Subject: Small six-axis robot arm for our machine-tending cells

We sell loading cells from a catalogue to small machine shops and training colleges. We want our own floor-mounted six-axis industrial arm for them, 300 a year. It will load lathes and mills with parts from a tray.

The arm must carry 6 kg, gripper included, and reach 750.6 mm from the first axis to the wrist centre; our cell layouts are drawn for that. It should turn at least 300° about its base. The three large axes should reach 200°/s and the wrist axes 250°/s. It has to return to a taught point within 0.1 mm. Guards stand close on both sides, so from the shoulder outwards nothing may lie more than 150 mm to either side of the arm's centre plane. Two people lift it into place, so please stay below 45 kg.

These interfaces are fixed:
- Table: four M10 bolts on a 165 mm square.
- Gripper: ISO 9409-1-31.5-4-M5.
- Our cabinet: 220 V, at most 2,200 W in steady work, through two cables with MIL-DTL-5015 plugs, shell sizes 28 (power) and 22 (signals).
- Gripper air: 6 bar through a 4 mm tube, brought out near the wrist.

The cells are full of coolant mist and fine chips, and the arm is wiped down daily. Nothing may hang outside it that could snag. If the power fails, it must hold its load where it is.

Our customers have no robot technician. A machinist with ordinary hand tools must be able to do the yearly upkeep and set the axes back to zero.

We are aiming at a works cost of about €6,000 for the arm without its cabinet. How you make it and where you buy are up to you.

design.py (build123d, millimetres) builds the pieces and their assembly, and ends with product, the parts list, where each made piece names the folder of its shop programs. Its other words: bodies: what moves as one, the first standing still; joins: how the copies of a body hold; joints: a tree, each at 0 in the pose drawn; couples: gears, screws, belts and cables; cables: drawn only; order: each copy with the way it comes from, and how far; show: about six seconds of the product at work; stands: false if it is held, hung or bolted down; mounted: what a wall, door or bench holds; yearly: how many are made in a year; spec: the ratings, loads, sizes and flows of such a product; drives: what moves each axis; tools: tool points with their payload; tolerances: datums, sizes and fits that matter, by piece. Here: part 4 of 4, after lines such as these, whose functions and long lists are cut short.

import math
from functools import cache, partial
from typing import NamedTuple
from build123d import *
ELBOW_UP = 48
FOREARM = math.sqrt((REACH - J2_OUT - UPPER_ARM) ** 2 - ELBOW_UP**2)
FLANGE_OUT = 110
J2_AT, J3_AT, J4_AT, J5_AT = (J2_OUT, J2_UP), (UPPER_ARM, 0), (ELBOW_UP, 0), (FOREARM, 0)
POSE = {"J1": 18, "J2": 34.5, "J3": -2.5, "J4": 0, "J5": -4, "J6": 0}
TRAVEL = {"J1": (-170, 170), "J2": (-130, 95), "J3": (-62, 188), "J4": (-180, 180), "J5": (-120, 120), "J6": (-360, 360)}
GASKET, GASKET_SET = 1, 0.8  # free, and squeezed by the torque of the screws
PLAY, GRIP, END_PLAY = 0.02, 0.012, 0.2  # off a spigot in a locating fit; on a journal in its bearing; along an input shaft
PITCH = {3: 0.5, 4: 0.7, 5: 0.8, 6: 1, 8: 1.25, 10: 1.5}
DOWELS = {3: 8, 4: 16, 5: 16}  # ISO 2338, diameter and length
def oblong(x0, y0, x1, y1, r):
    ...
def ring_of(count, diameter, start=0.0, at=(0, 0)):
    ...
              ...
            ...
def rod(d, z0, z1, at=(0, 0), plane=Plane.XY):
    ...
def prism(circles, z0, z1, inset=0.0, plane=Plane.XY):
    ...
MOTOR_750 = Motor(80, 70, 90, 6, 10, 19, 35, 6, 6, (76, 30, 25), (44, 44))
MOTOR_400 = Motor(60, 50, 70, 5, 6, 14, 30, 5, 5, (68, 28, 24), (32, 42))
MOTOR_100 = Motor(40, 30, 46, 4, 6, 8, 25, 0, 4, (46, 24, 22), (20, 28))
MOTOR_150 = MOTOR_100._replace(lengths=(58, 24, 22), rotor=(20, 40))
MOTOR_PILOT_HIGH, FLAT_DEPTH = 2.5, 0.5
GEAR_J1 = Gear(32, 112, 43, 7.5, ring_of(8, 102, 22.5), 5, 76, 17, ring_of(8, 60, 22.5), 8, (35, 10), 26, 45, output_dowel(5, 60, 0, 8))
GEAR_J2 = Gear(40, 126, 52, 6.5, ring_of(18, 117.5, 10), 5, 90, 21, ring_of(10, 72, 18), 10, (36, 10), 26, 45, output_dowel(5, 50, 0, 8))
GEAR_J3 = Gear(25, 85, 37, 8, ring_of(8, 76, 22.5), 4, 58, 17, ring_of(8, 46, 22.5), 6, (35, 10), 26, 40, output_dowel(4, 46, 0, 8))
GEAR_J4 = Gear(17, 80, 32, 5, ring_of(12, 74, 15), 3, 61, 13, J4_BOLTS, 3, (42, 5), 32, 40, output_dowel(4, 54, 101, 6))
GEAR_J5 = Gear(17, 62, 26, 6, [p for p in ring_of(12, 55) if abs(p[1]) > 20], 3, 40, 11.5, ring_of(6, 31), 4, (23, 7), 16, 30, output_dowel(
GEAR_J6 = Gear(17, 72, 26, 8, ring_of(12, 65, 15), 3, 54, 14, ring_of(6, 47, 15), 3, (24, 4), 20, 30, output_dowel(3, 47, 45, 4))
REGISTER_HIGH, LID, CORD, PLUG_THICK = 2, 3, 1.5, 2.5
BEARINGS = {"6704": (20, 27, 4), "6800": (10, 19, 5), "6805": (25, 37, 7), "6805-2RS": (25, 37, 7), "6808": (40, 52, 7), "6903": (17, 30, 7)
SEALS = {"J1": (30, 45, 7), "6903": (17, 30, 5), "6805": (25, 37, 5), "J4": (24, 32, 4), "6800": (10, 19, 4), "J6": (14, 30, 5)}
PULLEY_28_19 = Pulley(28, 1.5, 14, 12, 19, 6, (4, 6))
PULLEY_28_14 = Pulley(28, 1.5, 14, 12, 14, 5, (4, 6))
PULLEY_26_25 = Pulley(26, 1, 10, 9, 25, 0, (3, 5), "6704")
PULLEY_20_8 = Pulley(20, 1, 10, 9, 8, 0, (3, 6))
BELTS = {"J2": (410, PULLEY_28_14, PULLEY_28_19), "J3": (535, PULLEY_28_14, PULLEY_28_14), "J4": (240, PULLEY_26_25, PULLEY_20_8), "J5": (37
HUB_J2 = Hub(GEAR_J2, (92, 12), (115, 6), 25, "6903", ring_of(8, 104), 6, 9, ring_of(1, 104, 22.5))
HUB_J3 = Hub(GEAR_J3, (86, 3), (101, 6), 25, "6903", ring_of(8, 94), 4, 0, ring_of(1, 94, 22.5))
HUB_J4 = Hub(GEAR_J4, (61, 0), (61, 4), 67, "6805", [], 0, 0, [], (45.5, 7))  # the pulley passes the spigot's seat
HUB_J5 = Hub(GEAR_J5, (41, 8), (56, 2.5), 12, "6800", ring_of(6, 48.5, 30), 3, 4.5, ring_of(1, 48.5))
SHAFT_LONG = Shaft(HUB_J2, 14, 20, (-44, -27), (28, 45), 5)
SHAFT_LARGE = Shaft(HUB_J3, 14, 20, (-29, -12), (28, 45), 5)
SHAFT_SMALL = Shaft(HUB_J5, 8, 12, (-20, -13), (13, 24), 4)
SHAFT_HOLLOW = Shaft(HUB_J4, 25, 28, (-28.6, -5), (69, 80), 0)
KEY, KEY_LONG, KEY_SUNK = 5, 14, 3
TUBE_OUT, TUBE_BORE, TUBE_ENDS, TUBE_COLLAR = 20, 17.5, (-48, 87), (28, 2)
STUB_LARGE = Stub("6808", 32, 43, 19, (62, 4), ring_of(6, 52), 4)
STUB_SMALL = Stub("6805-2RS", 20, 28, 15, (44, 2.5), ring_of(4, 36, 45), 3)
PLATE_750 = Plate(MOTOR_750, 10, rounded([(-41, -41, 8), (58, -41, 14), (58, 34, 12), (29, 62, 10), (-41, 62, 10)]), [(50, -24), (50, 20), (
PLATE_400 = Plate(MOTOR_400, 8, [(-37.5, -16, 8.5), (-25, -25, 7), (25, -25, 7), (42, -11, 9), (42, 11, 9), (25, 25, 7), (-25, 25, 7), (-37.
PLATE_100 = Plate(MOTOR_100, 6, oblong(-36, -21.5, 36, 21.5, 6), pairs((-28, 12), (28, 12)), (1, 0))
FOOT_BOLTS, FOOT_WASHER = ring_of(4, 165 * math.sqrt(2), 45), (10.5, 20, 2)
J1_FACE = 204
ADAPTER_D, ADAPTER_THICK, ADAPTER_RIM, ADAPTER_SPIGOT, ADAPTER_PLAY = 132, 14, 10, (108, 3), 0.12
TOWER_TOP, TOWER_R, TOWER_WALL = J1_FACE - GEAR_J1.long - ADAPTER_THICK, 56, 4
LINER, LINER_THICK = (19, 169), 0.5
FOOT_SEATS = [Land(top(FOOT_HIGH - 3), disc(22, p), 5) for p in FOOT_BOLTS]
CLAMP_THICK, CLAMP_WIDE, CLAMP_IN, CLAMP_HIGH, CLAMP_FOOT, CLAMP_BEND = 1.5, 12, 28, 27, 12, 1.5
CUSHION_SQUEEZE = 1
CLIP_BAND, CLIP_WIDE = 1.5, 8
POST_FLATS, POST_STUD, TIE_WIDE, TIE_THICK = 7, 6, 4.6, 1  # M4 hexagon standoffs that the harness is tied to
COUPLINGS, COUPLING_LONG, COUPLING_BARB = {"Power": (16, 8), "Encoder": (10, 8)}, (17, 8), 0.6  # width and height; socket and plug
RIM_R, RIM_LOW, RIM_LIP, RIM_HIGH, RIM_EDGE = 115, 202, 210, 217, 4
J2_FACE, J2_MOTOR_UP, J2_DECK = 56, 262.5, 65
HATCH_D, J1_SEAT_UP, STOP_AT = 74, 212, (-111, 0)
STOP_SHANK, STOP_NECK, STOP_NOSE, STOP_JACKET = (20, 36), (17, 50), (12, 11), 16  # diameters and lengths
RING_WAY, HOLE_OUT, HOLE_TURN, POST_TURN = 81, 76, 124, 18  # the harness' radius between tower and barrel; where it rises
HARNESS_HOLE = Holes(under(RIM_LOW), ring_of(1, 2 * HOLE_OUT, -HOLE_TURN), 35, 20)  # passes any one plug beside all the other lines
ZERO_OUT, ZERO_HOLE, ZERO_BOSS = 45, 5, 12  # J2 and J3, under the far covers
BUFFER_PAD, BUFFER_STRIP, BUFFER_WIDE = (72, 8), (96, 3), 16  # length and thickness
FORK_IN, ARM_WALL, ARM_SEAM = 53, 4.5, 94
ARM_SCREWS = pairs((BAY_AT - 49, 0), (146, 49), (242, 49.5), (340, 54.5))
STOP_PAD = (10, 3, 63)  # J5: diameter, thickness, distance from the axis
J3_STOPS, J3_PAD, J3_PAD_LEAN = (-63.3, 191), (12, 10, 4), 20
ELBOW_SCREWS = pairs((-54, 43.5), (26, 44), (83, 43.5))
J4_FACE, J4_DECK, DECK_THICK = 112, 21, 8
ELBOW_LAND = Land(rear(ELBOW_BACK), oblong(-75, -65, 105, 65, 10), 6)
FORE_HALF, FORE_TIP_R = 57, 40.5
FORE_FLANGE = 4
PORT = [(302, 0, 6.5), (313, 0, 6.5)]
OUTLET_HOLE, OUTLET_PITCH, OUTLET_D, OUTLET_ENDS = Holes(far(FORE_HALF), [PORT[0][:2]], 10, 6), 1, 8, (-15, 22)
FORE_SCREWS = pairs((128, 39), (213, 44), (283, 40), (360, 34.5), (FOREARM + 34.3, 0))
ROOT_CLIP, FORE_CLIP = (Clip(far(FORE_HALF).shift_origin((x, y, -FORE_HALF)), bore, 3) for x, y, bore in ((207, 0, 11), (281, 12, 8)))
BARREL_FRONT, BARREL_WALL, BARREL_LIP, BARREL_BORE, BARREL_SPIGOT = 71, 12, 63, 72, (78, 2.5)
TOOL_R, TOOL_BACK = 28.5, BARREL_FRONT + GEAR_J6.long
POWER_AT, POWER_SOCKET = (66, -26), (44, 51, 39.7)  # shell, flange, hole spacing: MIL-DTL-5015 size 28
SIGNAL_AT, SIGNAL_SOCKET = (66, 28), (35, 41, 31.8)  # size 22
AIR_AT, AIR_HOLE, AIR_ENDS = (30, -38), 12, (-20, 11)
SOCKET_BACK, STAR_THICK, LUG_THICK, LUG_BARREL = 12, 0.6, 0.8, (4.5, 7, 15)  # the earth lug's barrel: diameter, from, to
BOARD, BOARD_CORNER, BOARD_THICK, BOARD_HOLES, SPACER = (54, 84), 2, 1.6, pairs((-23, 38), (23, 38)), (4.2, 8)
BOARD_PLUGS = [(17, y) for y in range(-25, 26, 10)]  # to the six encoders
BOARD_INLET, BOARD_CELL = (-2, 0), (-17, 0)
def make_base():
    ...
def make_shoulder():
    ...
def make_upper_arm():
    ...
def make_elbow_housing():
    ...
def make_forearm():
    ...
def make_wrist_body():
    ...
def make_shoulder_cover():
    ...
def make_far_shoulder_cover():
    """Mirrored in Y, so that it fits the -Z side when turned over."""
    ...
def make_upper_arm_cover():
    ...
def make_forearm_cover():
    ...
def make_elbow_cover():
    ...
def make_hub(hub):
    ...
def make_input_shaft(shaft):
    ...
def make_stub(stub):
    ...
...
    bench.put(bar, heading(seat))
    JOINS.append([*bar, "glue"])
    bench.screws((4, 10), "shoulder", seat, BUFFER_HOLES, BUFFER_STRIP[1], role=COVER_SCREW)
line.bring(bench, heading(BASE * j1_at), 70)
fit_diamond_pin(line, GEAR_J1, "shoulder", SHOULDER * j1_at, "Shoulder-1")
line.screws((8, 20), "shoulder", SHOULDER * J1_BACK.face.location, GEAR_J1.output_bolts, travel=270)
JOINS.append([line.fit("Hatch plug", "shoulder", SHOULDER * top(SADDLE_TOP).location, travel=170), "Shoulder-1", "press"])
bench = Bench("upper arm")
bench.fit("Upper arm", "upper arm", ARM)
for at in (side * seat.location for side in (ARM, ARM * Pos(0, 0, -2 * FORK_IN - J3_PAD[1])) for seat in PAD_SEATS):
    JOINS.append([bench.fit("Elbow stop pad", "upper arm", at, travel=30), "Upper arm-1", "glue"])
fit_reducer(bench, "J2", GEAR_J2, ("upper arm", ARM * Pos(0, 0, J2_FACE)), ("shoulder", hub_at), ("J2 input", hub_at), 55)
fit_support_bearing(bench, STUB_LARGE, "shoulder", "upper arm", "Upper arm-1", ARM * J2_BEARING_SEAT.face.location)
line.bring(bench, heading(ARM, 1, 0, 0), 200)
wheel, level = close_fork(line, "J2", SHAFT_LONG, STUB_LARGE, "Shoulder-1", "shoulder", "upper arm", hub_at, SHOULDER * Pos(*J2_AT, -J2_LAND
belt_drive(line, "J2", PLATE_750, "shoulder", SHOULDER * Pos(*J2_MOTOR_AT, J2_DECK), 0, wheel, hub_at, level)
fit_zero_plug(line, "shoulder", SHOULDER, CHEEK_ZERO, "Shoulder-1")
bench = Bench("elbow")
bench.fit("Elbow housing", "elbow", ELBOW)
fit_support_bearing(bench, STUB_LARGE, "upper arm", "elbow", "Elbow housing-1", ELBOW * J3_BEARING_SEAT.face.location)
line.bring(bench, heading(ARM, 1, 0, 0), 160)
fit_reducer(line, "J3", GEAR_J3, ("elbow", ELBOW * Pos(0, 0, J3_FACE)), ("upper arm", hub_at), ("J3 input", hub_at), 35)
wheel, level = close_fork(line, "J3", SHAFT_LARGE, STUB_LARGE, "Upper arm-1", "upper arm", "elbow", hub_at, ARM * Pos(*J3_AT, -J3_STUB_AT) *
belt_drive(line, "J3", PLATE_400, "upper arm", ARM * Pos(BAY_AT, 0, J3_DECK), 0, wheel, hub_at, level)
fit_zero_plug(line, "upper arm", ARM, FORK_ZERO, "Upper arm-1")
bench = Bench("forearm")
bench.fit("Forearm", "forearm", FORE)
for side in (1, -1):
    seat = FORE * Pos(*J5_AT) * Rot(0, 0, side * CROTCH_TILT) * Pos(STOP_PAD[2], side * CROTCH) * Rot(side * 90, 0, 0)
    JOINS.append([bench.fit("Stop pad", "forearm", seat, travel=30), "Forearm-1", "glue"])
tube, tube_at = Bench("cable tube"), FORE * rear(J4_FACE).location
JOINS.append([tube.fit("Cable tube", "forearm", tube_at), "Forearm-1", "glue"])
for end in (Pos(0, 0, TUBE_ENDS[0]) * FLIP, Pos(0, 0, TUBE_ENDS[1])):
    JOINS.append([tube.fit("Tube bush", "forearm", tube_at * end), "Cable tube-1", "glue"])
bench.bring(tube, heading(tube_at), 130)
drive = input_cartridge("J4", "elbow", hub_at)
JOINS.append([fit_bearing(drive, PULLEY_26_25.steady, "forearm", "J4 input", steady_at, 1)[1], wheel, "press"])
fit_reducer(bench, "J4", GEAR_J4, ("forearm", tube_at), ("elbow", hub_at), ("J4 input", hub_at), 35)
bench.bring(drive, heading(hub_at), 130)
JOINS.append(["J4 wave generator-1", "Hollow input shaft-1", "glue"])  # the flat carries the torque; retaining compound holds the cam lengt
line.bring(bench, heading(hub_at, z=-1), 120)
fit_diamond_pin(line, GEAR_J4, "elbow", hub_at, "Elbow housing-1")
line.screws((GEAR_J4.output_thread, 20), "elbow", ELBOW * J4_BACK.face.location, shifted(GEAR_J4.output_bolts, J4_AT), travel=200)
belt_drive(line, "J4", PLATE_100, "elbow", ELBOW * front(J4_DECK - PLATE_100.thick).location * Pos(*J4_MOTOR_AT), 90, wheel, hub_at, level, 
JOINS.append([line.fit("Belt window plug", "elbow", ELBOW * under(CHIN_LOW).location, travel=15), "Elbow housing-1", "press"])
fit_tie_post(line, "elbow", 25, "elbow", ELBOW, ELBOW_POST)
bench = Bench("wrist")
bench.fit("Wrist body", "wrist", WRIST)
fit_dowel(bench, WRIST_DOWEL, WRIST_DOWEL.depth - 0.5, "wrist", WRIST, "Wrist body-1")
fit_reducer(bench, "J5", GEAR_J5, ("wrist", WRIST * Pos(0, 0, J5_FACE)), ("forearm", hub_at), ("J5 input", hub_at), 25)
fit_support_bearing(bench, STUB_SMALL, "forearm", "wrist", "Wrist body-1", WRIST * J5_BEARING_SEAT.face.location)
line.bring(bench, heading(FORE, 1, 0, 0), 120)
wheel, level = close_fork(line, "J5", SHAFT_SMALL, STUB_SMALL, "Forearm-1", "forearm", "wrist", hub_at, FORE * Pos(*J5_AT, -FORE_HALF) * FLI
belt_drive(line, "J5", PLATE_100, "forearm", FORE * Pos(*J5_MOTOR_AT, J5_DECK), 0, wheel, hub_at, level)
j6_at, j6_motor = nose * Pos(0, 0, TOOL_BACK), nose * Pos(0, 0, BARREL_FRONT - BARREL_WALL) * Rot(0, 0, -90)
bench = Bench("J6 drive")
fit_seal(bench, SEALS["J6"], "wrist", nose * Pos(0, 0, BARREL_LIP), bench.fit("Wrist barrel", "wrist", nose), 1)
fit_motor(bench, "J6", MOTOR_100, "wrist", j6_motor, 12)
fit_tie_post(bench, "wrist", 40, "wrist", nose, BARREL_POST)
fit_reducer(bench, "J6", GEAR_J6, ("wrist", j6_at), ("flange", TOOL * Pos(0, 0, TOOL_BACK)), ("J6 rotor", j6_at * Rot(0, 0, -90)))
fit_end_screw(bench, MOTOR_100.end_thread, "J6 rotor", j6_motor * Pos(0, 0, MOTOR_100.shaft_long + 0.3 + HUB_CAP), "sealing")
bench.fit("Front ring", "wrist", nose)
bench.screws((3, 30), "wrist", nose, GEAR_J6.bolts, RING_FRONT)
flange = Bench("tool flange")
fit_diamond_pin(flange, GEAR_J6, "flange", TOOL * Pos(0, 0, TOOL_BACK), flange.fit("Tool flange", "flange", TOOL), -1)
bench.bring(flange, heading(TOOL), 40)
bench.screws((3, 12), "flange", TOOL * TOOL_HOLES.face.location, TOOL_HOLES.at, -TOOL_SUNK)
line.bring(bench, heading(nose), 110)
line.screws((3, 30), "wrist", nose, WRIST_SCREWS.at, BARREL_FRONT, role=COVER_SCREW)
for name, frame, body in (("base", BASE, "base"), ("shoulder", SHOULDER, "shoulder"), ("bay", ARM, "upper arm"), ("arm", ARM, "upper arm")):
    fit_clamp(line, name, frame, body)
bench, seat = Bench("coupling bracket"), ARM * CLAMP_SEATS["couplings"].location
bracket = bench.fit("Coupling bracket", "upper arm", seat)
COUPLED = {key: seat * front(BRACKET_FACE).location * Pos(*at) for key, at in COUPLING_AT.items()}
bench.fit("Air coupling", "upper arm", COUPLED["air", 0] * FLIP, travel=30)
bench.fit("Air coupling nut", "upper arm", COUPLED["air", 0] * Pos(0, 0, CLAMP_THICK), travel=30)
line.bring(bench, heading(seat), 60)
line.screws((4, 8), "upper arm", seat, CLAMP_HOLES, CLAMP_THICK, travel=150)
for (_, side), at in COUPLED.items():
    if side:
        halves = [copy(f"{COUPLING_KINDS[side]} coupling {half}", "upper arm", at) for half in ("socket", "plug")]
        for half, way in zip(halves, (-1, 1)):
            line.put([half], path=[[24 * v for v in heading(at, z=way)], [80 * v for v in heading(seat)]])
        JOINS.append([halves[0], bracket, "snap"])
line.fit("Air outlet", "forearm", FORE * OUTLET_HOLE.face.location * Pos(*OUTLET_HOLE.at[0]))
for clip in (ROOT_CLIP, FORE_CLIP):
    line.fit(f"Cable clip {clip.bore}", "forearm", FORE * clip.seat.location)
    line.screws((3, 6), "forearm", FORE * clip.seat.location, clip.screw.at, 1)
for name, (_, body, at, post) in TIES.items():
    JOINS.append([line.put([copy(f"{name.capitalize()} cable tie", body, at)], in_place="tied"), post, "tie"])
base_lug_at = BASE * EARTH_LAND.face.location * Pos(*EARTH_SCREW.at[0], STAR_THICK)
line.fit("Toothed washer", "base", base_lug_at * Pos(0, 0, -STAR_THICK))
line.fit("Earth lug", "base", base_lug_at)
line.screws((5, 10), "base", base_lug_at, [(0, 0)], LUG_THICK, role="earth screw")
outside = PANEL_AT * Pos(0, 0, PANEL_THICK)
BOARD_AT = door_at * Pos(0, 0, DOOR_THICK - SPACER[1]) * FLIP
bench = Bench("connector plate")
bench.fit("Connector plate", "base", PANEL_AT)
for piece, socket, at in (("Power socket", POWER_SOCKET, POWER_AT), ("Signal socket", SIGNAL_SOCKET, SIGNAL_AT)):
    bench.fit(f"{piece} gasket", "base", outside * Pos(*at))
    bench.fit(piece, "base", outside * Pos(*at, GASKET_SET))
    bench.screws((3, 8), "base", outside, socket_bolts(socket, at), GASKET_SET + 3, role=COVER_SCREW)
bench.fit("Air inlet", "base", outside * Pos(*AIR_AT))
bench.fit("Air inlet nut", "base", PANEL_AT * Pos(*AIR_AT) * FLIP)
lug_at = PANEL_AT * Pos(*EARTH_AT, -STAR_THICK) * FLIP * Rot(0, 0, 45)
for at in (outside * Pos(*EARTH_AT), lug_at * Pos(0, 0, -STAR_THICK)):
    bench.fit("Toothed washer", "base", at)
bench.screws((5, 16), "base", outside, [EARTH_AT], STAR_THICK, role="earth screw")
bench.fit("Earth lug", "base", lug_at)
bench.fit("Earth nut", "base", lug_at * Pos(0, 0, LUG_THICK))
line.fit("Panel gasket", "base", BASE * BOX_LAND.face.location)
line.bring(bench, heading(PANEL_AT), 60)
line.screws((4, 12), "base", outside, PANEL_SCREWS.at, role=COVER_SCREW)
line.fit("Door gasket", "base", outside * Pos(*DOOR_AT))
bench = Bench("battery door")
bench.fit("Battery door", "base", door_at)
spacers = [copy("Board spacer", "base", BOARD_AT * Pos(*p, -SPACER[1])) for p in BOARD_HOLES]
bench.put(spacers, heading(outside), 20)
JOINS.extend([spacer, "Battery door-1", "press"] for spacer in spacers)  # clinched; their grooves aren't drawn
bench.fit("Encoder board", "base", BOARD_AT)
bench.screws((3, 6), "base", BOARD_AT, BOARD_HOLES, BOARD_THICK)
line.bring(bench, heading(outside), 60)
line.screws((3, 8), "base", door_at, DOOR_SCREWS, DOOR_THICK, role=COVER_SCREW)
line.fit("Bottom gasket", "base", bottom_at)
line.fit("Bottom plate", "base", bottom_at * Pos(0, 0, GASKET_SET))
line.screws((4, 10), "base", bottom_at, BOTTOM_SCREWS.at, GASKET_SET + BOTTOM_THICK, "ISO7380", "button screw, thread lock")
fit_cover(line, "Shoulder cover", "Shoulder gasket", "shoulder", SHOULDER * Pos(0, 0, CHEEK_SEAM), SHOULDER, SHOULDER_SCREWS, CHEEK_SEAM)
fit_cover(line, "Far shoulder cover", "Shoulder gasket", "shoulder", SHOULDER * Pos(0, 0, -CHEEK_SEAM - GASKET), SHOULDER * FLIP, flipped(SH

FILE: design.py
for side in (ARM, ARM * FLIP):
    fit_cover(line, "Upper arm cover", "Upper arm gasket", "upper arm", side * Pos(0, 0, ARM_SEAM), side, ARM_SCREWS, ARM_SEAM)
fit_cover(line, "Elbow cover", "Elbow gasket", "elbow", ELBOW * ELBOW_LAND.face.location, ELBOW * ELBOW_LAND.face.location, ELBOW_SCREWS, 0)
for side in (FORE, FORE * FLIP):
    fit_cover(line, "Forearm cover", "Forearm gasket", "forearm", side * Pos(0, 0, FORE_HALF), side, FORE_SCREWS, FORE_HALF, (3, 10), FORE_FLANGE)
# Like the hatch plug and the stubs' bushes, these grommets are both tight in their holes and held by a lip
JOINS.append([line.fit("Port plug", "forearm", FORE, travel=20), "Forearm cover-1", "press"])
JOINS.append([line.fit("Port grommet", "forearm", FORE * FLIP, travel=20), "Forearm cover-2", "press"])

AXES = {
    "J1": ("base", "shoulder", BASE * j1_at),
    "J2": ("shoulder", "upper arm", ARM),
    "J3": ("upper arm", "elbow", ELBOW),
    "J4": ("elbow", "forearm", FORE * front(J4_FACE).location),
    "J5": ("forearm", "wrist", WRIST),
    "J6": ("wrist", "flange", j6_at),
}
for joint in ("J1", "J6"):
    COUPLES.append({"follows": f"{joint} rotor", "drive": joint, "ratio": -RATIOS[joint], "between": [f"{joint} wave generator-1", f"{joint} flexspline-1"], "unit": True})
for joint in ("J2", "J3", "J4", "J5"):  # the circular spline is the output; J4's input shaft points backward
    ratio = (RATIOS[joint] + 1) * (-1 if joint == "J4" else 1)
    COUPLES.insert(0, {"follows": f"{joint} input", "drive": joint, "ratio": ratio, "between": [f"{joint} wave generator-1", f"{joint} circular spline-1"], "unit": True})


# ---- Harness. A route is a list of corners: (body, point, bend radius).
def corner(body, frame, x, y, z, radius=0.0):
    return body, Vector(spot(frame, x, y, z)), radius


def round_tower(body, angle, y, radius=60):
    return corner(body, BASE * top(y).location, *ring_of(1, 2 * RING_WAY, angle)[0], 0, radius)


def lane(route, u, v):
    """The route moved sideways by (u, v) in a cross-section that turns with it."""
    way = (route[1][1] - route[0][1]).normalized()
    side = Vector(0, 0, 1).cross(way).normalized()
    shift, moved = side * u + way.cross(side) * v, []
    for (body, point, radius), (_, ahead, _) in zip(route, route[1:] + route[-1:]):
        onward = (ahead - point).normalized() if ahead != point else way
        if way.cross(onward).length < 1e-6:
            moved.append((body, point + shift, radius))
            continue
        mitre, inward = (way + onward).normalized(), (onward - way * onward.dot(way)).normalized()
        moved.append((body, point + shift - way * (shift.dot(mitre) / way.dot(mitre)), radius - shift.dot(inward)))
        shift, way = shift.rotate(Axis((0, 0, 0), way.cross(onward)), way.get_angle(onward)), onward
    return moved


def cable(d, finish, route):
    legs = [b[1] - a[1] for a, b in zip(route, route[1:])]
    turns = [math.radians(a.get_angle(b)) for a, b in zip(legs, legs[1:])]
    reach = [0, *(c[2] * math.tan(t / 2) for c, t in zip(route[1:], turns)), 0]
    fits = [min(1, (leg.length - 0.5) / (a + b or 1)) for leg, a, b in zip(legs, reach, reach[1:])]
    through = [(route[0][0], route[0][1], legs[0])]
    for k, (body, point, _) in enumerate(route[1:-1], 1):
        cut, before, after = reach[k] * min(fits[k - 1 : k + 1]), legs[k - 1].normalized(), legs[k].normalized()
        if turns[k - 1] < 0.02:
            through.append((body, point, after))
            continue
        middle = point + (after - before).normalized() * (cut * math.tan(turns[k - 1] / 4))
        through += [(body, point - before * cut, before), *([(body, middle, before + after)] if turns[k - 1] > 1 else []), (body, point + after * cut, after)]
    through.append((route[-1][0], route[-1][1], legs[-1]))
    return {"d": d, "finish": finish, "through": [[body, [round(v, 2) for v in point], [round(v, 4) for v in way.normalized()]] for body, point, way in through]}


def to_motor(joint, side, entry, out, radius):
    """The last two corners: the cable meets its socket from the side or from behind."""
    motor, at, body, _ = MOTORS[joint]
    box = motor_socket(motor, side).bounding_box()
    x, y, z = box.center()
    if entry == "side":
        return [corner(body, at, box.max.X + out, y, z, radius), corner(body, at, box.max.X, y, z)]
    return [corner(body, at, x, y, box.min.Z - out, radius), corner(body, at, x, y, box.min.Z)]


def in_clamp(name, body, along=0.0, radius=0.0):
    return corner(body, CLAMPS[name], along, 0, CLAMP_HIGH / 2, radius)


def in_clip(clip, along=0.0, radius=0.0):
    return corner("forearm", FORE * clip.seat.location, along, 0, clip.bore / 2 + CLIP_BAND, radius)


# The lines are loose ETFE cores, each line in a braid of its own, so that they twist freely where they follow an axis.
# The J1 loop rolls round the tower by half the axis' angle, across the front, and never comes to its own way in at the rear.
LOOP_AT, LOOP_LOW, LOOP_HIGH = POSE["J1"] / 2 - 5, 29, 117
loop_r = (LOOP_HIGH - LOOP_LOW) / 2
loop = ring_of(8, 2 * loop_r / math.cos(math.pi / 8), -67.5, (0, LOOP_LOW + loop_r))[:4]
(hole_x, hole_z), (foot_x, foot_z) = ring_of(1, 2 * HOLE_OUT, -HOLE_TURN - 3)[0], ring_of(1, 2 * RING_WAY, -HOLE_TURN - 0.7 * POST_TURN)[0]
TO_SHOULDER = [
    corner("base", CLAMPS["base"], 34, 0, 59, 22), in_clamp("base", "base", 34, 27), in_clamp("base", "base"), in_clamp("base", "base", -22, 55),
    *(round_tower("base", angle, y) for angle, y in ((140, 64), (115, 50), (90, 36), (62, LOOP_LOW), (32, LOOP_LOW))),
    *(round_tower("base" if y < LOOP_LOW + loop_r else "shoulder", LOOP_AT - math.degrees(out / RING_WAY), y, loop_r) for out, y in loop),
    *(round_tower("shoulder", angle, LOOP_HIGH) for angle in (30, 57, 84, 111)),
    corner("shoulder", SHOULDER, foot_x, LOOP_HIGH, foot_z, 30), corner("shoulder", SHOULDER, hole_x, RIM_LOW, hole_z, 60), corner("shoulder", SHOULDER, hole_x, 238, hole_z, 35),
]
TO_BAY = [
    in_clamp("shoulder", "shoulder", -48, 35), in_clamp("shoulder", "shoulder"), in_clamp("shoulder", "shoulder", 14, 30), corner("shoulder", SHOULDER, *J2_AT, -98, 25),
    corner("upper arm", ARM, 0, 0, -32, 25), corner("upper arm", ARM, 103, 0, -32, 30), in_clamp("bay", "upper arm", -57, 40), in_clamp("bay", "upper arm"),
]
TO_ELBOW = [
    in_clamp("arm", "upper arm"), in_clamp("arm", "upper arm", 13, 30), corner("upper arm", ARM, *J3_AT, -94, 23),
    corner("elbow", ELBOW, 0, -4, -30, 21), corner("elbow", ELBOW, -62, 3, -30, 40),
]
TO_FOREARM = [corner("elbow", ELBOW, -89, 6, -30, 23), corner("elbow", ELBOW, -89, ELBOW_UP, 0, 24), corner("forearm", FORE, 181, 0, 0, 21), in_clip(ROOT_CLIP, -26, radius=21), in_clip(ROOT_CLIP), in_clip(ROOT_CLIP, 12, radius=30)]
TRUNK = TO_SHOULDER + TO_BAY + TO_ELBOW + TO_FOREARM
LEAVES = {"J2": len(TO_SHOULDER), "J3": len(TO_SHOULDER + TO_BAY), "J4": len(TRUNK) - len(TO_FOREARM), "J5": len(TRUNK) - 1, "J6": len(TRUNK)}
SPARE_LOOP = [corner("forearm", FORE, *p, 17) for p in ((254, -9, -64), (256, -19, 12), (256, 19, 12))] + [in_clip(FORE_CLIP, -22, radius=15), in_clip(FORE_CLIP)]
# The air tube's loop lets its end be drawn out through the tapped hole and pushed into the union there.
AIR_LOOP = [corner("forearm", FORE, x, 0, z, 14) for x, z in ((262, -66), (262, 2), (291, 2), (291, -20), (PORT[0][0], -34), (PORT[0][0], -FORE_HALF - OUTLET_ENDS[0]))]
TO_WRIST = [
    SPARE_LOOP[-1], in_clip(FORE_CLIP, 34, radius=40), corner("forearm", FORE, FOREARM, 0, -73, 15),
    *(corner("wrist", WRIST, x, y, -26.5, 15) for x, y in ((0, 0), (45, -11), (45, 23.5), (8, 19))),
]
LANE_TURN = 109  # brings the air tube outermost in the forearm
LANES = dict(zip([("air", 0), ("J6", -1), ("J5", 1), ("J5", -1), ("J6", 1)], ring_of(5, 6.7, LANE_TURN)))
LANES |= {key: ring_of(1, 2 * r, LANE_TURN + angle)[0] for key, r, angle in ((("J2", 1), 8.3, 108), (("J2", -1), 6.2, 180), (("J3", 1), 7.5, 252), (("J3", -1), 6.6, 324), (("J4", 1), 6.8, 36), (("J4", -1), 7, 68))}
POWER_D, ENCODER_D, AIR_D = {"J1": 6, "J2": 6, "J3": 5, "J4": 4.2, "J5": 4.2, "J6": 4.2}, 3.4, 4


def motor_lead(joint, side, bend):
    """Along the trunk, which it leaves just past a clamp or a tie (J2 to J5: on the motor's own link), and on to the motor; J1's goes straight there."""
    if joint == "J1":
        return to_motor(joint, side, "side", 75, bend)
    trunk = lane(TRUNK, *LANES[joint, side])[: LEAVES[joint]]
    body, last, _ = trunk[-1]
    if joint == "J2":
        return trunk + [corner(body, SHOULDER, -32, J2_MOTOR_UP + 8 * side, -89, bend), *to_motor(joint, side, "rear", 37, bend)]
    if joint == "J3":
        out = CLAMP_WIDE / 2 + bend
        turn_back = [(body, last + Vector(heading(ARM, 1, 0, 0)) * out, bend), *(corner(body, CLAMPS["bay"], x, y + 2 * side, up - 5 * side, bend) for x, y, up in ((out, 42, 31), (-34, 34, 23)))]
        return trunk + turn_back + to_motor(joint, side, "rear", 18, bend)
    if joint == "J4":
        return trunk + [(body, last + Vector(heading(ELBOW, -1, 0, 0)) * 33, bend), *to_motor(joint, side, "rear", 16, bend)]
    if joint == "J5":
        return trunk + [(body, last + Vector(heading(FORE, 1, 0, 0)) * 26, bend), *to_motor(joint, side, "rear", 8, bend)]
    return trunk + lane(SPARE_LOOP[::-1], 0, -2 * side)[:0:-1] + lane(TO_WRIST, 0, -2 * side) + to_motor(joint, side, "side", 16, bend)


def parted(route, name, side):
    """A line's two lengths, if it has a coupling: each swings in an S from its clamp to its half."""
    if (name, side) not in COUPLED:
        return [route]
    at, held = COUPLED[name, side], 2 + LEAVES["J3"]
    ends = [way * sum(COUPLING_LONG) / 2 for way in (-1, 1)] if side else [-z for z in AIR_ENDS[::-1]]

    def swing(clamp, end):
        x, y, z = (at.inverse() * Pos(clamp[1])).position
        start = z - math.copysign(CLAMP_WIDE / 2, z)
        reach = ((end - start) ** 2 + x**2 + y**2) / (4 * (end - start))
        return [corner(clamp[0], at, x, y, start + reach, 100), corner(clamp[0], at, 0, 0, end - reach, 100), corner(clamp[0], at, 0, 0, end)]

    return [route[:held] + swing(route[held - 1], ends[0]), swing(route[held], ends[1])[::-1] + route[held:]]


def earth_wire(pin, lug, way):
    ends = [(LUG_BARREL[2] + 14, 0, 24 * way, 10), (LUG_BARREL[2] + 14, 0, LUG_BARREL[0] / 2, 10), (LUG_BARREL[2], 0, LUG_BARREL[0] / 2)]
    return 3, "yellow plastic", [corner("base", outside, *pin, GASKET_SET - SOCKET_BACK), corner("base", outside, *pin, -36, 10), *(corner("base", lug, *p) for p in ends)]


@cache
def harness():
    """Diameter, finish and route of each line."""
    back, lines = GASKET_SET - SOCKET_BACK, []
    for k, (joint, d) in enumerate(POWER_D.items()):
        pin, plug = ring_of(6, 20, 60 * k, POWER_AT)[0], BOARD_PLUGS[k]
        power = [corner("base", outside, *pin, back), corner("base", outside, *pin, -31, 3.3 * d), *motor_lead(joint, 1, 3.3 * d)]
        signal = [corner("base", BOARD_AT, *plug, BOARD_THICK), corner("base", BOARD_AT, *plug, 30, 3.3 * ENCODER_D), *motor_lead(joint, -1, 3.3 * ENCODER_D)]
        lines += [(d, "black rubber", route) for route in parted(power, joint, 1)] + [(ENCODER_D, "green plastic", route) for route in parted(signal, joint, -1)]
    air = [corner("base", outside, *AIR_AT, AIR_ENDS[0]), corner("base", outside, *AIR_AT, -38, 14), *lane(TRUNK, *LANES["air", 0]), *AIR_LOOP]
    lines += [(AIR_D, "blue plastic", route) for route in parted(air, "air", 0)]
    lines.append((7, "grey plastic", [corner("base", outside, *SIGNAL_AT, back), corner("base", outside, *SIGNAL_AT, -45, 24), corner("base", BOARD_AT, *BOARD_INLET, 40, 24), corner("base", BOARD_AT, *BOARD_INLET, BOARD_THICK)]))
    return lines + [earth_wire(pin, lug, way) for pin, lug, way in zip(ring_of(2, 4, 0, POWER_AT), (base_lug_at, lug_at), (-1, 1))]


def cables_at(frame, middle, within):
    """Place and diameter of each line that crosses the frame's XY plane near a point."""
    held = []
    for d, _, route in harness():
        points = [(frame.inverse() * Pos(point)).position for _, point, _ in route]
        crossings = [a + (b - a) * (a.Z / (a.Z - b.Z)) for a, b in zip(points, points[1:]) if (a.Z < 0.1) != (b.Z < 0.1)]
        held += [(p.X, p.Y, d) for p in crossings if (p - Vector(middle)).length < within][:1]
    return held


# ---- Pieces
ORANGE = "#e8451e paint"
SHAPES, PIECES = {}, {}


def made(name, shape, material, finish, folder=None):
    SHAPES[name], PIECES[name] = shape, {"folder": folder or name.lower().replace(" ", "_"), "material": material, "finish": finish}


def bought(name, shape, what, finish=None, material=None, grams=None, threads=()):
    more = {"finish": finish, "material": material, "grams": grams, "threads": list(threads)}
    SHAPES[name], PIECES[name] = shape, {"bought": what, **{key: value for key, value in more.items() if value}}


def thread(d, z0, z1, at=(0, 0), male=False, pitch=None):
    return {"male": male, "d": d, "pitch": pitch or PITCH[d], "from": [*at, z0], "to": [*at, z1]}


for name, shape in (("Base", make_base), ("Shoulder", make_shoulder), ("Upper arm", make_upper_arm), ("Elbow housing", make_elbow_housing), ("Forearm", make_forearm),
                    ("Wrist body", make_wrist_body), ("Shoulder cover", make_shoulder_cover), ("Far shoulder cover", make_far_shoulder_cover),
                    ("Upper arm cover", make_upper_arm_cover), ("Elbow cover", make_elbow_cover), ("Forearm cover", make_forearm_cover)):
    made(name, shape, "aluminium A356", ORANGE)
made("Wrist barrel", make_wrist_barrel, "aluminium 6061-T6", ORANGE)
made("Front ring", make_front_ring, "aluminium 6061-T6", ORANGE)
made("Tool flange", make_tool_flange, "alloy steel 42CrMo4", "blackened steel")
made("J1 adapter", make_j1_adapter, "aluminium 6061-T6", "aluminium")
for joint, hub in (("J2", HUB_J2), ("J3", HUB_J3), ("J4", HUB_J4), ("J5", HUB_J5)):
    made(f"{joint} hub", partial(make_hub, hub), "aluminium 7075-T6", "aluminium")
for name, shaft in SHAFTS.values():
    made(name, partial(make_input_shaft, shaft), "alloy steel 42CrMo4", "steel")
made("Stop pin", make_stop_pin, "mild steel S235", "blackened steel")

for size, stub in (("Large", STUB_LARGE), ("Small", STUB_SMALL)):
    made(f"{size} stub", partial(make_stub, stub), "aluminium 7075-T6", "aluminium")
for pulley in (PULLEY_28_19, PULLEY_28_14, PULLEY_26_25, PULLEY_20_8):
    made(f"Pulley {pulley.teeth}T bore {pulley.bore}", partial(make_pulley, pulley), "aluminium 6061-T6", "aluminium")
made("Cable tube", make_cable_tube, "aluminium 6061-T6", "aluminium")
for plate in (PLATE_750, PLATE_400, PLATE_100):
    made(f"{motor_name(plate.motor)} motor plate", partial(make_motor_plate, plate), "aluminium 6061-T6", "aluminium", f"motor_plate_{plate.motor.frame}")
made("Bottom plate", make_bottom_plate, "aluminium 5052-H32", "aluminium")
made("Connector plate", make_connector_plate, "aluminium 5052-H32", ORANGE)
made("Battery door", make_battery_door, "aluminium 5052-H32", ORANGE)
made("Harness clamp", make_harness_clamp, "steel DC01", "zinc steel")
made("Coupling bracket", make_coupling_bracket, "steel DC01", "zinc steel")
made("Encoder board", make_encoder_board, "FR4", "green plastic")
for seam in GASKETS:
    made(f"{seam.capitalize()} gasket", partial(make_gasket, seam), "silicone", "#c8381a rubber")

for motor, torque, brake, grams in ((MOTOR_750, 2.39, 3.2, (1500, 600, 550, 150)), (MOTOR_400, 1.27, 1.5, (780, 300, 280, 90)), (MOTOR_150, 0.48, 0.5, (380, 120, 130, 50)), (MOTOR_100, 0.32, 0.38, (290, 90, 130, 50))):
    name = motor_name(motor)
    unit = f"AC servo motor {name} 220 V, {torque} N m, 3000 rpm, with 24 V brake {brake} N m and 17-bit multi-turn absolute encoder"
    bought(f"{name} stator", partial(make_stator, motor), unit, "black paint", "aluminium", grams[0])
    bought(f"{name} rotor", partial(make_rotor, motor), unit, "steel", "steel", grams[1], [thread(motor.end_thread, motor.shaft_long, motor.shaft_long - 12)])
    bought(f"{name} brake", partial(make_brake, motor), unit, "dark grey paint", "steel", grams[2])
    bought(f"{name} encoder", partial(make_encoder, motor), unit, "black plastic", "PBT-GF30", grams[3])

j1_shaft, j6_shaft = TOWER_TOP - ADAPTER_SPIGOT[1] - J1_FACE, BARREL_FRONT - BARREL_WALL - TOOL_BACK
for joint, gear, lid, cam, grams in (
    ("J1", GEAR_J1, (31, None), (MOTOR_750.shaft, MOTOR_750.key, j1_shaft + MOTOR_PILOT_HIGH + 0.5, j1_shaft + MOTOR_750.shaft_long + 0.3, SEALS["J1"][0], MOTOR_750.end_thread), 2400),
    ("J2", GEAR_J2, (GEAR_J2.through - 2, (GEAR_J2.through, PLUG_THICK)), (SHAFT_LONG.end, KEY, *SHAFT_LONG.wave, 24), 3600),
    ("J3", GEAR_J3, (GEAR_J3.through - 2, (GEAR_J3.through, PLUG_THICK)), (SHAFT_LARGE.end, KEY, *SHAFT_LARGE.wave, 24), 1200),
    ("J4", GEAR_J4, (SEALS["J4"][1] - 3, SEALS["J4"][1:]), (SHAFT_HOLLOW.end, 0, *SHAFT_HOLLOW.wave, 29), 700),
    ("J5", GEAR_J5, (GEAR_J5.through - 2, (GEAR_J5.through, PLUG_THICK)), (SHAFT_SMALL.end, 0, *SHAFT_SMALL.wave, 14), 460),
    ("J6", GEAR_J6, (15, None), (MOTOR_100.shaft, 0, j6_shaft + MOTOR_PILOT_HIGH + 0.5, j6_shaft + MOTOR_100.shaft_long + 0.3, SEALS["J6"][0], MOTOR_100.end_thread), 520),
):
    build = "high-torque hollow" if gear is GEAR_J4 else "flat"
    unit = f"{build} strain wave reducer size {gear.size}, {RATIOS[joint]}:1, with crossed roller output bearing ({joint})"
    bought(f"{joint} circular spline", partial(make_circular_spline, gear, *lid), unit, "blackened steel", "steel", 0.61 * grams)
    bought(f"{joint} flexspline", partial(make_flexspline, gear), unit, "blackened steel", "steel", 0.21 * grams, [thread(gear.output_thread, 0, 1.5 - gear.output_thick, p) for p in gear.output_bolts])
    bought(f"{joint} wave generator", partial(make_wave_generator, gear, *cam), unit, "steel", "steel", 0.12 * grams if joint != "J6" else 35)
    bought(f"{joint} crossed rollers", partial(lambda g: solid_of(gear_rollers(g)), gear), unit, "steel", "steel")
    bought(f"{joint} lip seal", partial(lambda g: solid_of(gear_seal(g)), gear), unit, "black rubber", "rubber NBR")
    if gear is not GEAR_J1:
        bought(f"{joint} spigot seal", partial(make_spigot_seal, gear), unit, "black rubber", "rubber NBR")
    if gear is GEAR_J4:
        bought("J4 back seal", partial(make_shaft_seal, *SEALS[joint]), unit, "black rubber", "rubber FKM")
    bought(f"O-ring {o_ring_bore(gear)}", partial(make_o_ring, gear), f"ORING {o_ring_bore(gear)}x{CORD}", "black rubber", "rubber NBR")
for number, (bore, d, wide) in BEARINGS.items():
    for part in ("inner", "outer"):
        bought(f"Bearing {number} {part} ring", partial(make_bearing_ring, number, part == "outer"), f"sealed ball bearing {number[:4]}-2RS {bore}x{d}x{wide}" if number in ("6704", "6805-2RS", "6808") else f"BEARING {number}", "steel", "steel")
for sizes in (sizes for where, sizes in SEALS.items() if where != "J4"):
    bought("Shaft seal {}x{}x{}".format(*sizes), partial(make_shaft_seal, *sizes), "radial shaft seal FKM {} x {} x {}".format(*sizes), "black rubber", "rubber FKM")
for joint, (long, pulley, _) in BELTS.items():
    bought(f"{joint} belt", partial(make_belt, joint), f"toothed belt HTD 5M, {long} long, {pulley.belt} wide", "black rubber", "rubber CR")
for name, (standard, d, long) in SCREWS.items():
    bought(name, partial(make_screw, standard, d, long), f"{standard} M{d}x{long}", ORANGE if name in (f"M3x10 {COVER_SCREW}", f"M3x30 {COVER_SCREW}") else "blackened steel")
for (d, washer), (bore, outer, thick) in END_WASHERS.items():
    kind = "large washer" if washer == "end" else "bonded sealing washer, steel with an FKM lip,"
    bought(f"M{d} {washer} washer", partial(lambda *s: solid_of(ring(*s)), bore, outer, 0, thick), f"{kind} M{d}, {outer} x {thick}", "zinc steel", "steel")
for d in (GEAR_J5.through, GEAR_J1.through):
    bought(f"Sealing plug {d}", partial(lambda d: solid_of(rod(d + 13 / d, 0, PLUG_THICK)), d), f"sealing end cap {d} x {PLUG_THICK}", "black rubber", "rubber NBR")
for d, long in DOWELS.items():
    bought(f"Dowel {d}", partial(make_pin, d), f"ISO2338 {d}x{long}", "steel")
    bought(f"Diamond pin {d}", partial(make_pin, d, True), f"diamond locating pin {d} x {long}, hardened and ground, shank p6", "steel", "steel")
unit = f"buffer bar, polyurethane 90 Shore A {BUFFER_PAD[0]} x {BUFFER_WIDE} x {BUFFER_PAD[1]} bonded to a steel strip"
bought("Buffer strip", make_buffer_strip, unit, "zinc steel", "steel")
bought("Buffer pad", make_buffer_pad, unit, "#e8451e rubber", "TPU")
bought("Foot bolt", partial(make_screw, "ISO4762", 10, FOOT_SEATS[0].face.origin.Y + FOOT_WASHER[2]), "hold-down bolt M10, socket head, class 12.9", "blackened steel", "steel")
bought("Foot washer", lambda: solid_of(ring(*FOOT_WASHER[:2], 0, FOOT_WASHER[2])), "ISO7089 M10", "blackened steel")
bought("Toothed washer", lambda: solid_of(ring(5.3, 10, 0, STAR_THICK)), "toothed lock washer DIN 6797 A 5.3", "steel", "stainless steel 304")
bought("M4 washer", lambda: solid_of(ring(4.3, 9, 0, 0.8)), "ISO7089 M4")
bought("Key", make_key, f"parallel key DIN 6885 A {KEY}x{KEY}x{KEY_LONG}", "steel", "steel")
bought("Zero hole plug", lambda: solid_of(rod(ZERO_HOLE + 0.4, -4, 0), rod(ZERO_HOLE + 3, 0, 1.5)), f"blanking plug {ZERO_HOLE}", "black rubber", "rubber NBR")
bought("Stop bush jacket", lambda: solid_of(ring(STOP_NOSE[0] - 0.3, STOP_JACKET, 0, STOP_NOSE[1] - 1)), "polyurethane buffer bush 12 x 16 x 10", "#c8381a rubber", "TPU")
bought("Elbow stop pad", lambda: solid_of(prism(oblong(-J3_PAD[0] / 2, -J3_PAD[1] / 2, J3_PAD[0] / 2, J3_PAD[1] / 2, 1), 0, J3_PAD[2])), "polyurethane buffer pad 95 Shore A, {} x {} x {}".format(*J3_PAD), "#e8451e rubber", "TPU")
bought("Stop pad", lambda: solid_of(rod(STOP_PAD[0], 0, STOP_PAD[1])), "self-adhesive polyurethane buffer pad 10 x 3", "#e8451e rubber", "TPU")
bought("J1 face seal", make_face_seal, "axial lip seal 191 x 199 x 2.5", "black rubber", "rubber NBR")
bought("Hatch plug", make_hatch_plug, f"blanking grommet {HATCH_D}", "#c8381a rubber", "rubber NBR")
bought("Belt window plug", make_window_plug, "oval blanking grommet 52 x 23", "#c8381a rubber", "rubber NBR")
bought("Port plug", partial(make_port_plug, False), "oval blanking grommet 24 x 13", "black rubber", "rubber NBR")
bought("Port grommet", partial(make_port_plug, True), f"oval grommet 24 x 13, hole {OUTLET_D}", "black rubber", "rubber NBR")
bought("Air outlet", make_air_outlet, "push-in bulkhead union 4 mm, M10x1, with thread sealant", "nickel", "brass", threads=[thread(OUTLET_HOLE.d, 0, -9, male=True, pitch=OUTLET_PITCH)])
for name, at in CLAMPS.items():
    held = cables_at(at * front(0).location, (0, CLAMP_HIGH / 2), CLAMP_IN / 2)
    bought(f"{name.capitalize()} cable cushion", partial(make_cushion, held), f"split rubber cable cushion {CLAMP_IN} x {CLAMP_HIGH + CUSHION_SQUEEZE} for {len(held)} lines", "black rubber", "rubber EPDM")
for name, (long, _, at, _) in TIES.items():
    bought(f"Tie post {long}", partial(make_tie_post, long), f"hexagon standoff M4 x {long}, male and female", "zinc steel", "steel", threads=[thread(4, 0, -POST_STUD, male=True)])
    bought(f"{name.capitalize()} cable tie", partial(make_cable_tie, cables_at(at, (0, 0), 30)), f"cable tie {TIE_WIDE} x 150", "black plastic", "PA66")
for (kind, sizes), poles in zip(COUPLINGS.items(), (10, 6)):
    for half, shape in (("socket", make_coupling_socket), ("plug", make_coupling_plug)):
        bought(f"{kind} coupling {half}", partial(shape, *sizes), f"keyed wire-to-wire connector with latch and panel ears, Micro-Fit 3.0, {poles} poles, 600 V 5 A", "black plastic", "PBT-GF30")
bought("Wear liner", make_liner, f"self-adhesive polyurethane anti-chafe tape {LINER[1] - LINER[0]} x {LINER_THICK}", "white plastic", "TPU")
bought("Tube bush", make_tube_bush, f"cable bush for a {TUBE_BORE} mm tube", "black rubber", "TPU")
bought("Harness bush", make_harness_bush, f"cable bush for a {HARNESS_HOLE.d} mm hole", "black rubber", "TPU")
for size, stub in (("Large", STUB_LARGE), ("Small", STUB_SMALL)):
    bought(f"{size} cable bush", partial(make_cable_bush, stub), f"barbed cable bush for a {stub.bore} mm hole", "black rubber", "TPU")
for clip in (ROOT_CLIP, FORE_CLIP):
    bought(f"Cable clip {clip.bore}", partial(make_cable_clip, clip), f"rubber-lined P-clip {clip.bore}", "zinc steel", "steel")
bought("Power socket", partial(make_socket, POWER_SOCKET), "power supply inlet socket from the cabinet, MIL-DTL-5015 size 28, 37 poles, 500 V 13 A", "dark grey paint", "aluminium", 110)
bought("Signal socket", partial(make_socket, SIGNAL_SOCKET), "5 V supply and signal inlet socket from the cabinet, MIL-DTL-5015 size 22, 19 poles", "dark grey paint", "aluminium", 70)
for piece, socket, size in (("Power socket", POWER_SOCKET, 28), ("Signal socket", SIGNAL_SOCKET, 22)):
    bought(f"{piece} gasket", partial(make_socket_gasket, socket), f"flange gasket for shell size {size}", "black rubber", "rubber CR")
bought("Earth lug", make_earth_lug, "ring terminal M5, 2.5 mm2", "nickel", "copper")
for name in ("Air inlet", "Air coupling"):
    bought(name, make_air_union, "push-in bulkhead union 4 mm, M12x1", "nickel", "brass", 20, [thread(AIR_HOLE, 0, -14, male=True, pitch=1)])
    bought(f"{name} nut", lambda: solid_of(hexagon(14, 0, 4), less=[rod(AIR_HOLE, 0, 4)]), "lock nut M12x1, 14 across flats", "nickel", "brass", threads=[thread(AIR_HOLE, 0, 4, pitch=1)])
bought("Earth nut", lambda: solid_of(hexagon(8, 0, 4.7), less=[rod(5, 0, 4.7)]), "ISO4032 M5")
bought("Board spacer", lambda: solid_of(rod(SPACER[0] + 0.05, 0, SPACER[1]), less=[rod(3, 1.5, SPACER[1])]), f"blind self-clinching standoff M3 x {SPACER[1]}", "zinc steel", "steel", threads=[thread(3, SPACER[1], 1.5)])


def copies(name):
    shape = SHAPES[name]()
    return [at * shape for at in PLACES[name]]


if __name__ == "__main__":
    assembly = Compound(children=[
        *copies("Base"),  # Base
        *copies("Shoulder"),  # Shoulder
        *copies("Upper arm"),  # Upper arm
        *copies("Elbow housing"),  # Elbow housing
        *copies("Forearm"),  # Forearm
        *copies("Wrist body"),  # Wrist body
        *copies("Shoulder cover"),  # Shoulder cover
        *copies("Far shoulder cover"),  # Far shoulder cover
        *copies("Upper arm cover"),  # Upper arm cover
        *copies("Elbow cover"),  # Elbow cover
        *copies("Forearm cover"),  # Forearm cover
        *copies("Wrist barrel"),  # Wrist barrel
        *copies("Front ring"),  # Front ring
        *copies("Tool flange"),  # Tool flange
        *copies("J1 adapter"),  # J1 adapter
        *copies("J2 hub"),  # J2 hub
        *copies("J3 hub"),  # J3 hub
        *copies("J4 hub"),  # J4 hub
        *copies("J5 hub"),  # J5 hub
        *copies("Long input shaft"),  # Long input shaft
        *copies("Large input shaft"),  # Large input shaft
        *copies("Hollow input shaft"),  # Hollow input shaft
        *copies("Small input shaft"),  # Small input shaft
        *copies("Stop pin"),  # Stop pin
        *copies("Large stub"),  # Large stub
        *copies("Small stub"),  # Small stub
        *copies("Pulley 28T bore 19"),  # Pulley 28T bore 19
        *copies("Pulley 28T bore 14"),  # Pulley 28T bore 14
        *copies("Pulley 26T bore 25"),  # Pulley 26T bore 25
        *copies("Pulley 20T bore 8"),  # Pulley 20T bore 8
        *copies("Cable tube"),  # Cable tube
        *copies("750 W motor plate"),  # 750 W motor plate
        *copies("400 W motor plate"),  # 400 W motor plate
        *copies("100 W motor plate"),  # 100 W motor plate
        *copies("Bottom plate"),  # Bottom plate
        *copies("Connector plate"),  # Connector plate
        *copies("Battery door"),  # Battery door
        *copies("Harness clamp"),  # Harness clamp
        *copies("Coupling bracket"),  # Coupling bracket
        *copies("Encoder board"),  # Encoder board
        *copies("Shoulder gasket"),  # Shoulder gasket
        *copies("Upper arm gasket"),  # Upper arm gasket
        *copies("Elbow gasket"),  # Elbow gasket
        *copies("Forearm gasket"),  # Forearm gasket
        *copies("Panel gasket"),  # Panel gasket
        *copies("Door gasket"),  # Door gasket
        *copies("Bottom gasket"),  # Bottom gasket
        *copies("750 W stator"),  # 750 W stator
        *copies("750 W rotor"),  # 750 W rotor
        *copies("750 W brake"),  # 750 W brake
        *copies("750 W encoder"),  # 750 W encoder
        *copies("400 W stator"),  # 400 W stator
        *copies("400 W rotor"),  # 400 W rotor
        *copies("400 W brake"),  # 400 W brake
        *copies("400 W encoder"),  # 400 W encoder
        *copies("150 W stator"),  # 150 W stator
        *copies("150 W rotor"),  # 150 W rotor
        *copies("150 W brake"),  # 150 W brake
        *copies("150 W encoder"),  # 150 W encoder
        *copies("100 W stator"),  # 100 W stator
        *copies("100 W rotor"),  # 100 W rotor
        *copies("100 W brake"),  # 100 W brake
        *copies("100 W encoder"),  # 100 W encoder
        *copies("J1 circular spline"),  # J1 circular spline
        *copies("J1 flexspline"),  # J1 flexspline
        *copies("J1 wave generator"),  # J1 wave generator
        *copies("J1 crossed rollers"),  # J1 crossed rollers
        *copies("J1 lip seal"),  # J1 lip seal
        *copies("O-ring 50"),  # O-ring 50
        *copies("J2 circular spline"),  # J2 circular spline
        *copies("J2 flexspline"),  # J2 flexspline
        *copies("J2 wave generator"),  # J2 wave generator
        *copies("J2 crossed rollers"),  # J2 crossed rollers
        *copies("J2 lip seal"),  # J2 lip seal
        *copies("J2 spigot seal"),  # J2 spigot seal
        *copies("J3 circular spline"),  # J3 circular spline
        *copies("J3 flexspline"),  # J3 flexspline
        *copies("J3 wave generator"),  # J3 wave generator
        *copies("J3 crossed rollers"),  # J3 crossed rollers
        *copies("J3 lip seal"),  # J3 lip seal
        *copies("J3 spigot seal"),  # J3 spigot seal
        *copies("O-ring 45"),  # O-ring 45
        *copies("J4 circular spline"),  # J4 circular spline
        *copies("J4 flexspline"),  # J4 flexspline
        *copies("J4 wave generator"),  # J4 wave generator
        *copies("J4 crossed rollers"),  # J4 crossed rollers
        *copies("J4 lip seal"),  # J4 lip seal
        *copies("J4 spigot seal"),  # J4 spigot seal
        *copies("J4 back seal"),  # J4 back seal
        *copies("J5 circular spline"),  # J5 circular spline
        *copies("J5 flexspline"),  # J5 flexspline
        *copies("J5 wave generator"),  # J5 wave generator
        *copies("J5 crossed rollers"),  # J5 crossed rollers
        *copies("J5 lip seal"),  # J5 lip seal
        *copies("J5 spigot seal"),  # J5 spigot seal
        *copies("O-ring 35"),  # O-ring 35
        *copies("J6 circular spline"),  # J6 circular spline
        *copies("J6 flexspline"),  # J6 flexspline
        *copies("J6 wave generator"),  # J6 wave generator
        *copies("J6 crossed rollers"),  # J6 crossed rollers
        *copies("J6 lip seal"),  # J6 lip seal
        *copies("J6 spigot seal"),  # J6 spigot seal
        *copies("Bearing 6704 inner ring"),  # Bearing 6704 inner ring
        *copies("Bearing 6704 outer ring"),  # Bearing 6704 outer ring
        *copies("Bearing 6800 inner ring"),  # Bearing 6800 inner ring
        *copies("Bearing 6800 outer ring"),  # Bearing 6800 outer ring
        *copies("Bearing 6805 inner ring"),  # Bearing 6805 inner ring
        *copies("Bearing 6805 outer ring"),  # Bearing 6805 outer ring
        *copies("Bearing 6805-2RS inner ring"),  # Bearing 6805-2RS inner ring
        *copies("Bearing 6805-2RS outer ring"),  # Bearing 6805-2RS outer ring
        *copies("Bearing 6808 inner ring"),  # Bearing 6808 inner ring
        *copies("Bearing 6808 outer ring"),  # Bearing 6808 outer ring
        *copies("Bearing 6903 inner ring"),  # Bearing 6903 inner ring
        *copies("Bearing 6903 outer ring"),  # Bearing 6903 outer ring
        *copies("Shaft seal 30x45x7"),  # Shaft seal 30x45x7
        *copies("Shaft seal 17x30x5"),  # Shaft seal 17x30x5
        *copies("Shaft seal 25x37x5"),  # Shaft seal 25x37x5
        *copies("Shaft seal 10x19x4"),  # Shaft seal 10x19x4
        *copies("Shaft seal 14x30x5"),  # Shaft seal 14x30x5
        *copies("J2 belt"),  # J2 belt
        *copies("J3 belt"),  # J3 belt
        *copies("J4 belt"),  # J4 belt
        *copies("J5 belt"),  # J5 belt
        *copies("M6x20 screw"),  # M6x20 screw
        *copies("M5x45 screw"),  # M5x45 screw
        *copies("M6x12 end screw, thread lock"),  # M6x12 end screw, thread lock
        *copies("M5x20 screw"),  # M5x20 screw
        *copies("M4x10 cover screw, thread lock"),  # M4x10 cover screw, thread lock
        *copies("M8x20 screw"),  # M8x20 screw
        *copies("M5x55 screw"),  # M5x55 screw
        *copies("M10x20 screw"),  # M10x20 screw
        *copies("M6x16 screw"),  # M6x16 screw
        *copies("M5x10 end screw, thread lock"),  # M5x10 end screw, thread lock
        *copies("M4x12 screw"),  # M4x12 screw
        *copies("M4x6 set screw, thread lock"),  # M4x6 set screw, thread lock
        *copies("M4x18 screw"),  # M4x18 screw
        *copies("M4x35 screw"),  # M4x35 screw
        *copies("M4x14 screw"),  # M4x14 screw
        *copies("M5x14 screw"),  # M5x14 screw
        *copies("M4x16 screw"),  # M4x16 screw
        *copies("M3x5 set screw, thread lock"),  # M3x5 set screw, thread lock
        *copies("M3x35 screw"),  # M3x35 screw
        *copies("M3x20 screw"),  # M3x20 screw
        *copies("M3x6 set screw, thread lock"),  # M3x6 set screw, thread lock
        *copies("M3x25 screw"),  # M3x25 screw
        *copies("M3x8 button screw"),  # M3x8 button screw
        *copies("M4x8 end screw, thread lock"),  # M4x8 end screw, thread lock
        *copies("M3x30 screw"),  # M3x30 screw
        *copies("M3x12 screw"),  # M3x12 screw
        *copies("M3x30 cover screw, thread lock"),  # M3x30 cover screw, thread lock
        *copies("M4x8 screw"),  # M4x8 screw
        *copies("M3x6 screw"),  # M3x6 screw
        *copies("M5x10 earth screw"),  # M5x10 earth screw
        *copies("M3x8 cover screw, thread lock"),  # M3x8 cover screw, thread lock
        *copies("M5x16 earth screw"),  # M5x16 earth screw
        *copies("M4x12 cover screw, thread lock"),  # M4x12 cover screw, thread lock
        *copies("M4x10 button screw, thread lock"),  # M4x10 button screw, thread lock
        *copies("M4x16 cover screw, thread lock"),  # M4x16 cover screw, thread lock
        *copies("M3x10 cover screw, thread lock"),  # M3x10 cover screw, thread lock
        *copies("M4 end washer"),  # M4 end washer
        *copies("M5 end washer"),  # M5 end washer
        *copies("M4 sealing washer"),  # M4 sealing washer
        *copies("M6 sealing washer"),  # M6 sealing washer
        *copies("Sealing plug 16"),  # Sealing plug 16
        *copies("Sealing plug 26"),  # Sealing plug 26
        *copies("Dowel 3"),  # Dowel 3
        *copies("Diamond pin 3"),  # Diamond pin 3
        *copies("Dowel 4"),  # Dowel 4
        *copies("Diamond pin 4"),  # Diamond pin 4
        *copies("Dowel 5"),  # Dowel 5
        *copies("Diamond pin 5"),  # Diamond pin 5
        *copies("Buffer strip"),  # Buffer strip
        *copies("Buffer pad"),  # Buffer pad
        *copies("Foot bolt"),  # Foot bolt
        *copies("Foot washer"),  # Foot washer
        *copies("Toothed washer"),  # Toothed washer
        *copies("M4 washer"),  # M4 washer
        *copies("Key"),  # Key
        *copies("Zero hole plug"),  # Zero hole plug

        *copies("Stop bush jacket"),  # Stop bush jacket
        *copies("Elbow stop pad"),  # Elbow stop pad
        *copies("Stop pad"),  # Stop pad
        *copies("J1 face seal"),  # J1 face seal
        *copies("Hatch plug"),  # Hatch plug
        *copies("Belt window plug"),  # Belt window plug
        *copies("Port plug"),  # Port plug
        *copies("Port grommet"),  # Port grommet
        *copies("Air outlet"),  # Air outlet
        *copies("Base cable cushion"),  # Base cable cushion
        *copies("Shoulder cable cushion"),  # Shoulder cable cushion
        *copies("Bay cable cushion"),  # Bay cable cushion
        *copies("Arm cable cushion"),  # Arm cable cushion
        *copies("Tie post 35"),  # Tie post 35
        *copies("Shoulder cable tie"),  # Shoulder cable tie
        *copies("Tie post 25"),  # Tie post 25
        *copies("Elbow cable tie"),  # Elbow cable tie
        *copies("Tie post 40"),  # Tie post 40
        *copies("Wrist cable tie"),  # Wrist cable tie
        *copies("Power coupling socket"),  # Power coupling socket
        *copies("Power coupling plug"),  # Power coupling plug
        *copies("Encoder coupling socket"),  # Encoder coupling socket
        *copies("Encoder coupling plug"),  # Encoder coupling plug
        *copies("Wear liner"),  # Wear liner
        *copies("Tube bush"),  # Tube bush
        *copies("Harness bush"),  # Harness bush
        *copies("Large cable bush"),  # Large cable bush
        *copies("Small cable bush"),  # Small cable bush
        *copies("Cable clip 11"),  # Cable clip 11
        *copies("Cable clip 8"),  # Cable clip 8
        *copies("Power socket"),  # Power socket
        *copies("Signal socket"),  # Signal socket
        *copies("Power socket gasket"),  # Power socket gasket
        *copies("Signal socket gasket"),  # Signal socket gasket
        *copies("Earth lug"),  # Earth lug
        *copies("Air inlet"),  # Air inlet
        *copies("Air inlet nut"),  # Air inlet nut
        *copies("Air coupling"),  # Air coupling
        *copies("Air coupling nut"),  # Air coupling nut
        *copies("Earth nut"),  # Earth nut
        *copies("Board spacer"),  # Board spacer
    ])

# rated: N m at the joint, the lesser of what the motor and a reducer of that size, build and ratio give for life.
# peak: the drive's current limit, within the reducer's repeated peak.
# speed: degrees a second; the motors then turn at 3200 to 4900 rpm, of 5000 at most, and J4's at 5300, of 6000.
# J4's motor gives 0.62 N m at the hollow shaft; seals, bearings and grease take up to 0.34, and the rest is 22 N m at the joint.
RATINGS = {"J1": (83, 213, 300), "J2": (137, 233, 240), "J3": (47, 110, 290), "J4": (18, 51, 300), "J5": (15, 29, 360), "J6": (11, 23, 550)}


def pin_place(gear, z):
    """A piece that seats at z on a reducer's output holds its pin hole close to its spigot."""
    r = (gear.seat[0] - PLAY) / 2
    return {"datums": [[r + 0.8, 0, z], [r, 0, z - 1.5]], "features": [{"at": [*gear.dowel.at[0], z + 2], "d": gear.dowel.d, "size": "H7", "position": 0.03}]}


product = {
    "name": "Six-axis industrial robot arm, 6 kg payload, 750.6 mm reach",
    "yearly": 300,
    "pieces": PIECES,
    "bodies": BODIES,
    "joins": JOINS,
    "joints": [{"name": joint, "type": "hinge", "on": on, "moves": moves, "at": spot(at), "axis": heading(at), "range": [end - POSE[joint] for end in TRAVEL[joint]]} for joint, (on, moves, at) in AXES.items()] + JOINTS,
    "couples": COUPLES,
    "drives": [{"joint": joint, "by": MOTORS[joint][3], "rated": rated, "peak": peak, "speed": speed, "brake": True} for joint, (rated, peak, speed) in RATINGS.items()],
    "tools": [{"on": "Tool flange-1", "at": spot(TOOL, z=FLANGE_OUT), "payload_kg": 6}],
    # The drives, the safety relay and the stop buttons are in the cabinet and on the pendant. A stop cuts all six
    # drives and the brakes' 24 V, so that the brakes close. The cabinet has the mains breaker, and each drive guards its
    # motor against overload and heat. The links can crush: the arm works in a guarded cell.
    # Motor rails, 220 V three-phase from a drive each, through the power socket and the black cables; peaks last 3 s at most:
    #   J1, J2: 4.8 A rated, 15 A peak, 4 x 0.75 mm2;  J3: 2.8 A, 9 A, 4 x 0.5 mm2;  J4: 1.5 A, 4.5 A, 4 x 0.25 mm2;
    #   J5, J6: 1.1 A, 3.5 A, 4 x 0.25 mm2. The black and green cables of J4 to J6 each pass a coupling in the upper arm.
    # Brakes, 24 V from each drive's brake output, by a pair in the same cables: 0.45 A (J1, J2), 0.3 A (J3), 0.25 A (J4 to J6).
    # Encoders, 5 V at 0.1 A each and an RS-485 pair each: signal socket, grey cable, encoder board, green cables.
    # Encoder back-up, 3.6 V at 0.3 mA in all: the cell on the encoder board, by a pair in the green cables.
    # Earth: a yellow wire from the power socket to each earth screw, on the base and on the plate; each motor cable's fourth core earths its link.
    # Tool air, 6 bar: the blue tube from the air inlet, by the air coupling, to the union in the forearm's far wall.
    # The plugs on the cables, the spring sleeve that carries the J1 loop and some of the sockets' pins are not drawn
    "cables": [cable(*line) for line in harness()],
    "tolerances": {f"{joint} hub": pin_place(shaft.hub.gear, 0) for joint, (_, shaft) in SHAFTS.items()} | {"Tool flange": pin_place(GEAR_J6, TOOL_BACK)},
    "order": line.steps,
    "show": [
        {"move": {"J1": -70, "J2": -55, "J3": -32, "J5": -31}, "seconds": 1.2},
        {"move": {"J2": -80, "J3": -22, "J5": -16, "J6": 90}, "seconds": 0.7},
        {"move": {"J1": 15, "J2": -50, "J3": 55, "J4": 90, "J5": 60, "J6": -90}, "seconds": 1.3},
        {"move": {"J1": 105, "J2": -100, "J3": 42, "J4": 0, "J5": -60, "J6": 270}, "seconds": 1.4},
        {"move": {"J1": 0, "J2": 0, "J3": 0, "J5": 0, "J6": 0}, "seconds": 1.4},
    ],
    "stands": False,
    "mounted": ["Base-1"],
    "spec": {"grams": 33000, "volts": 220, "watts": 2200},
}
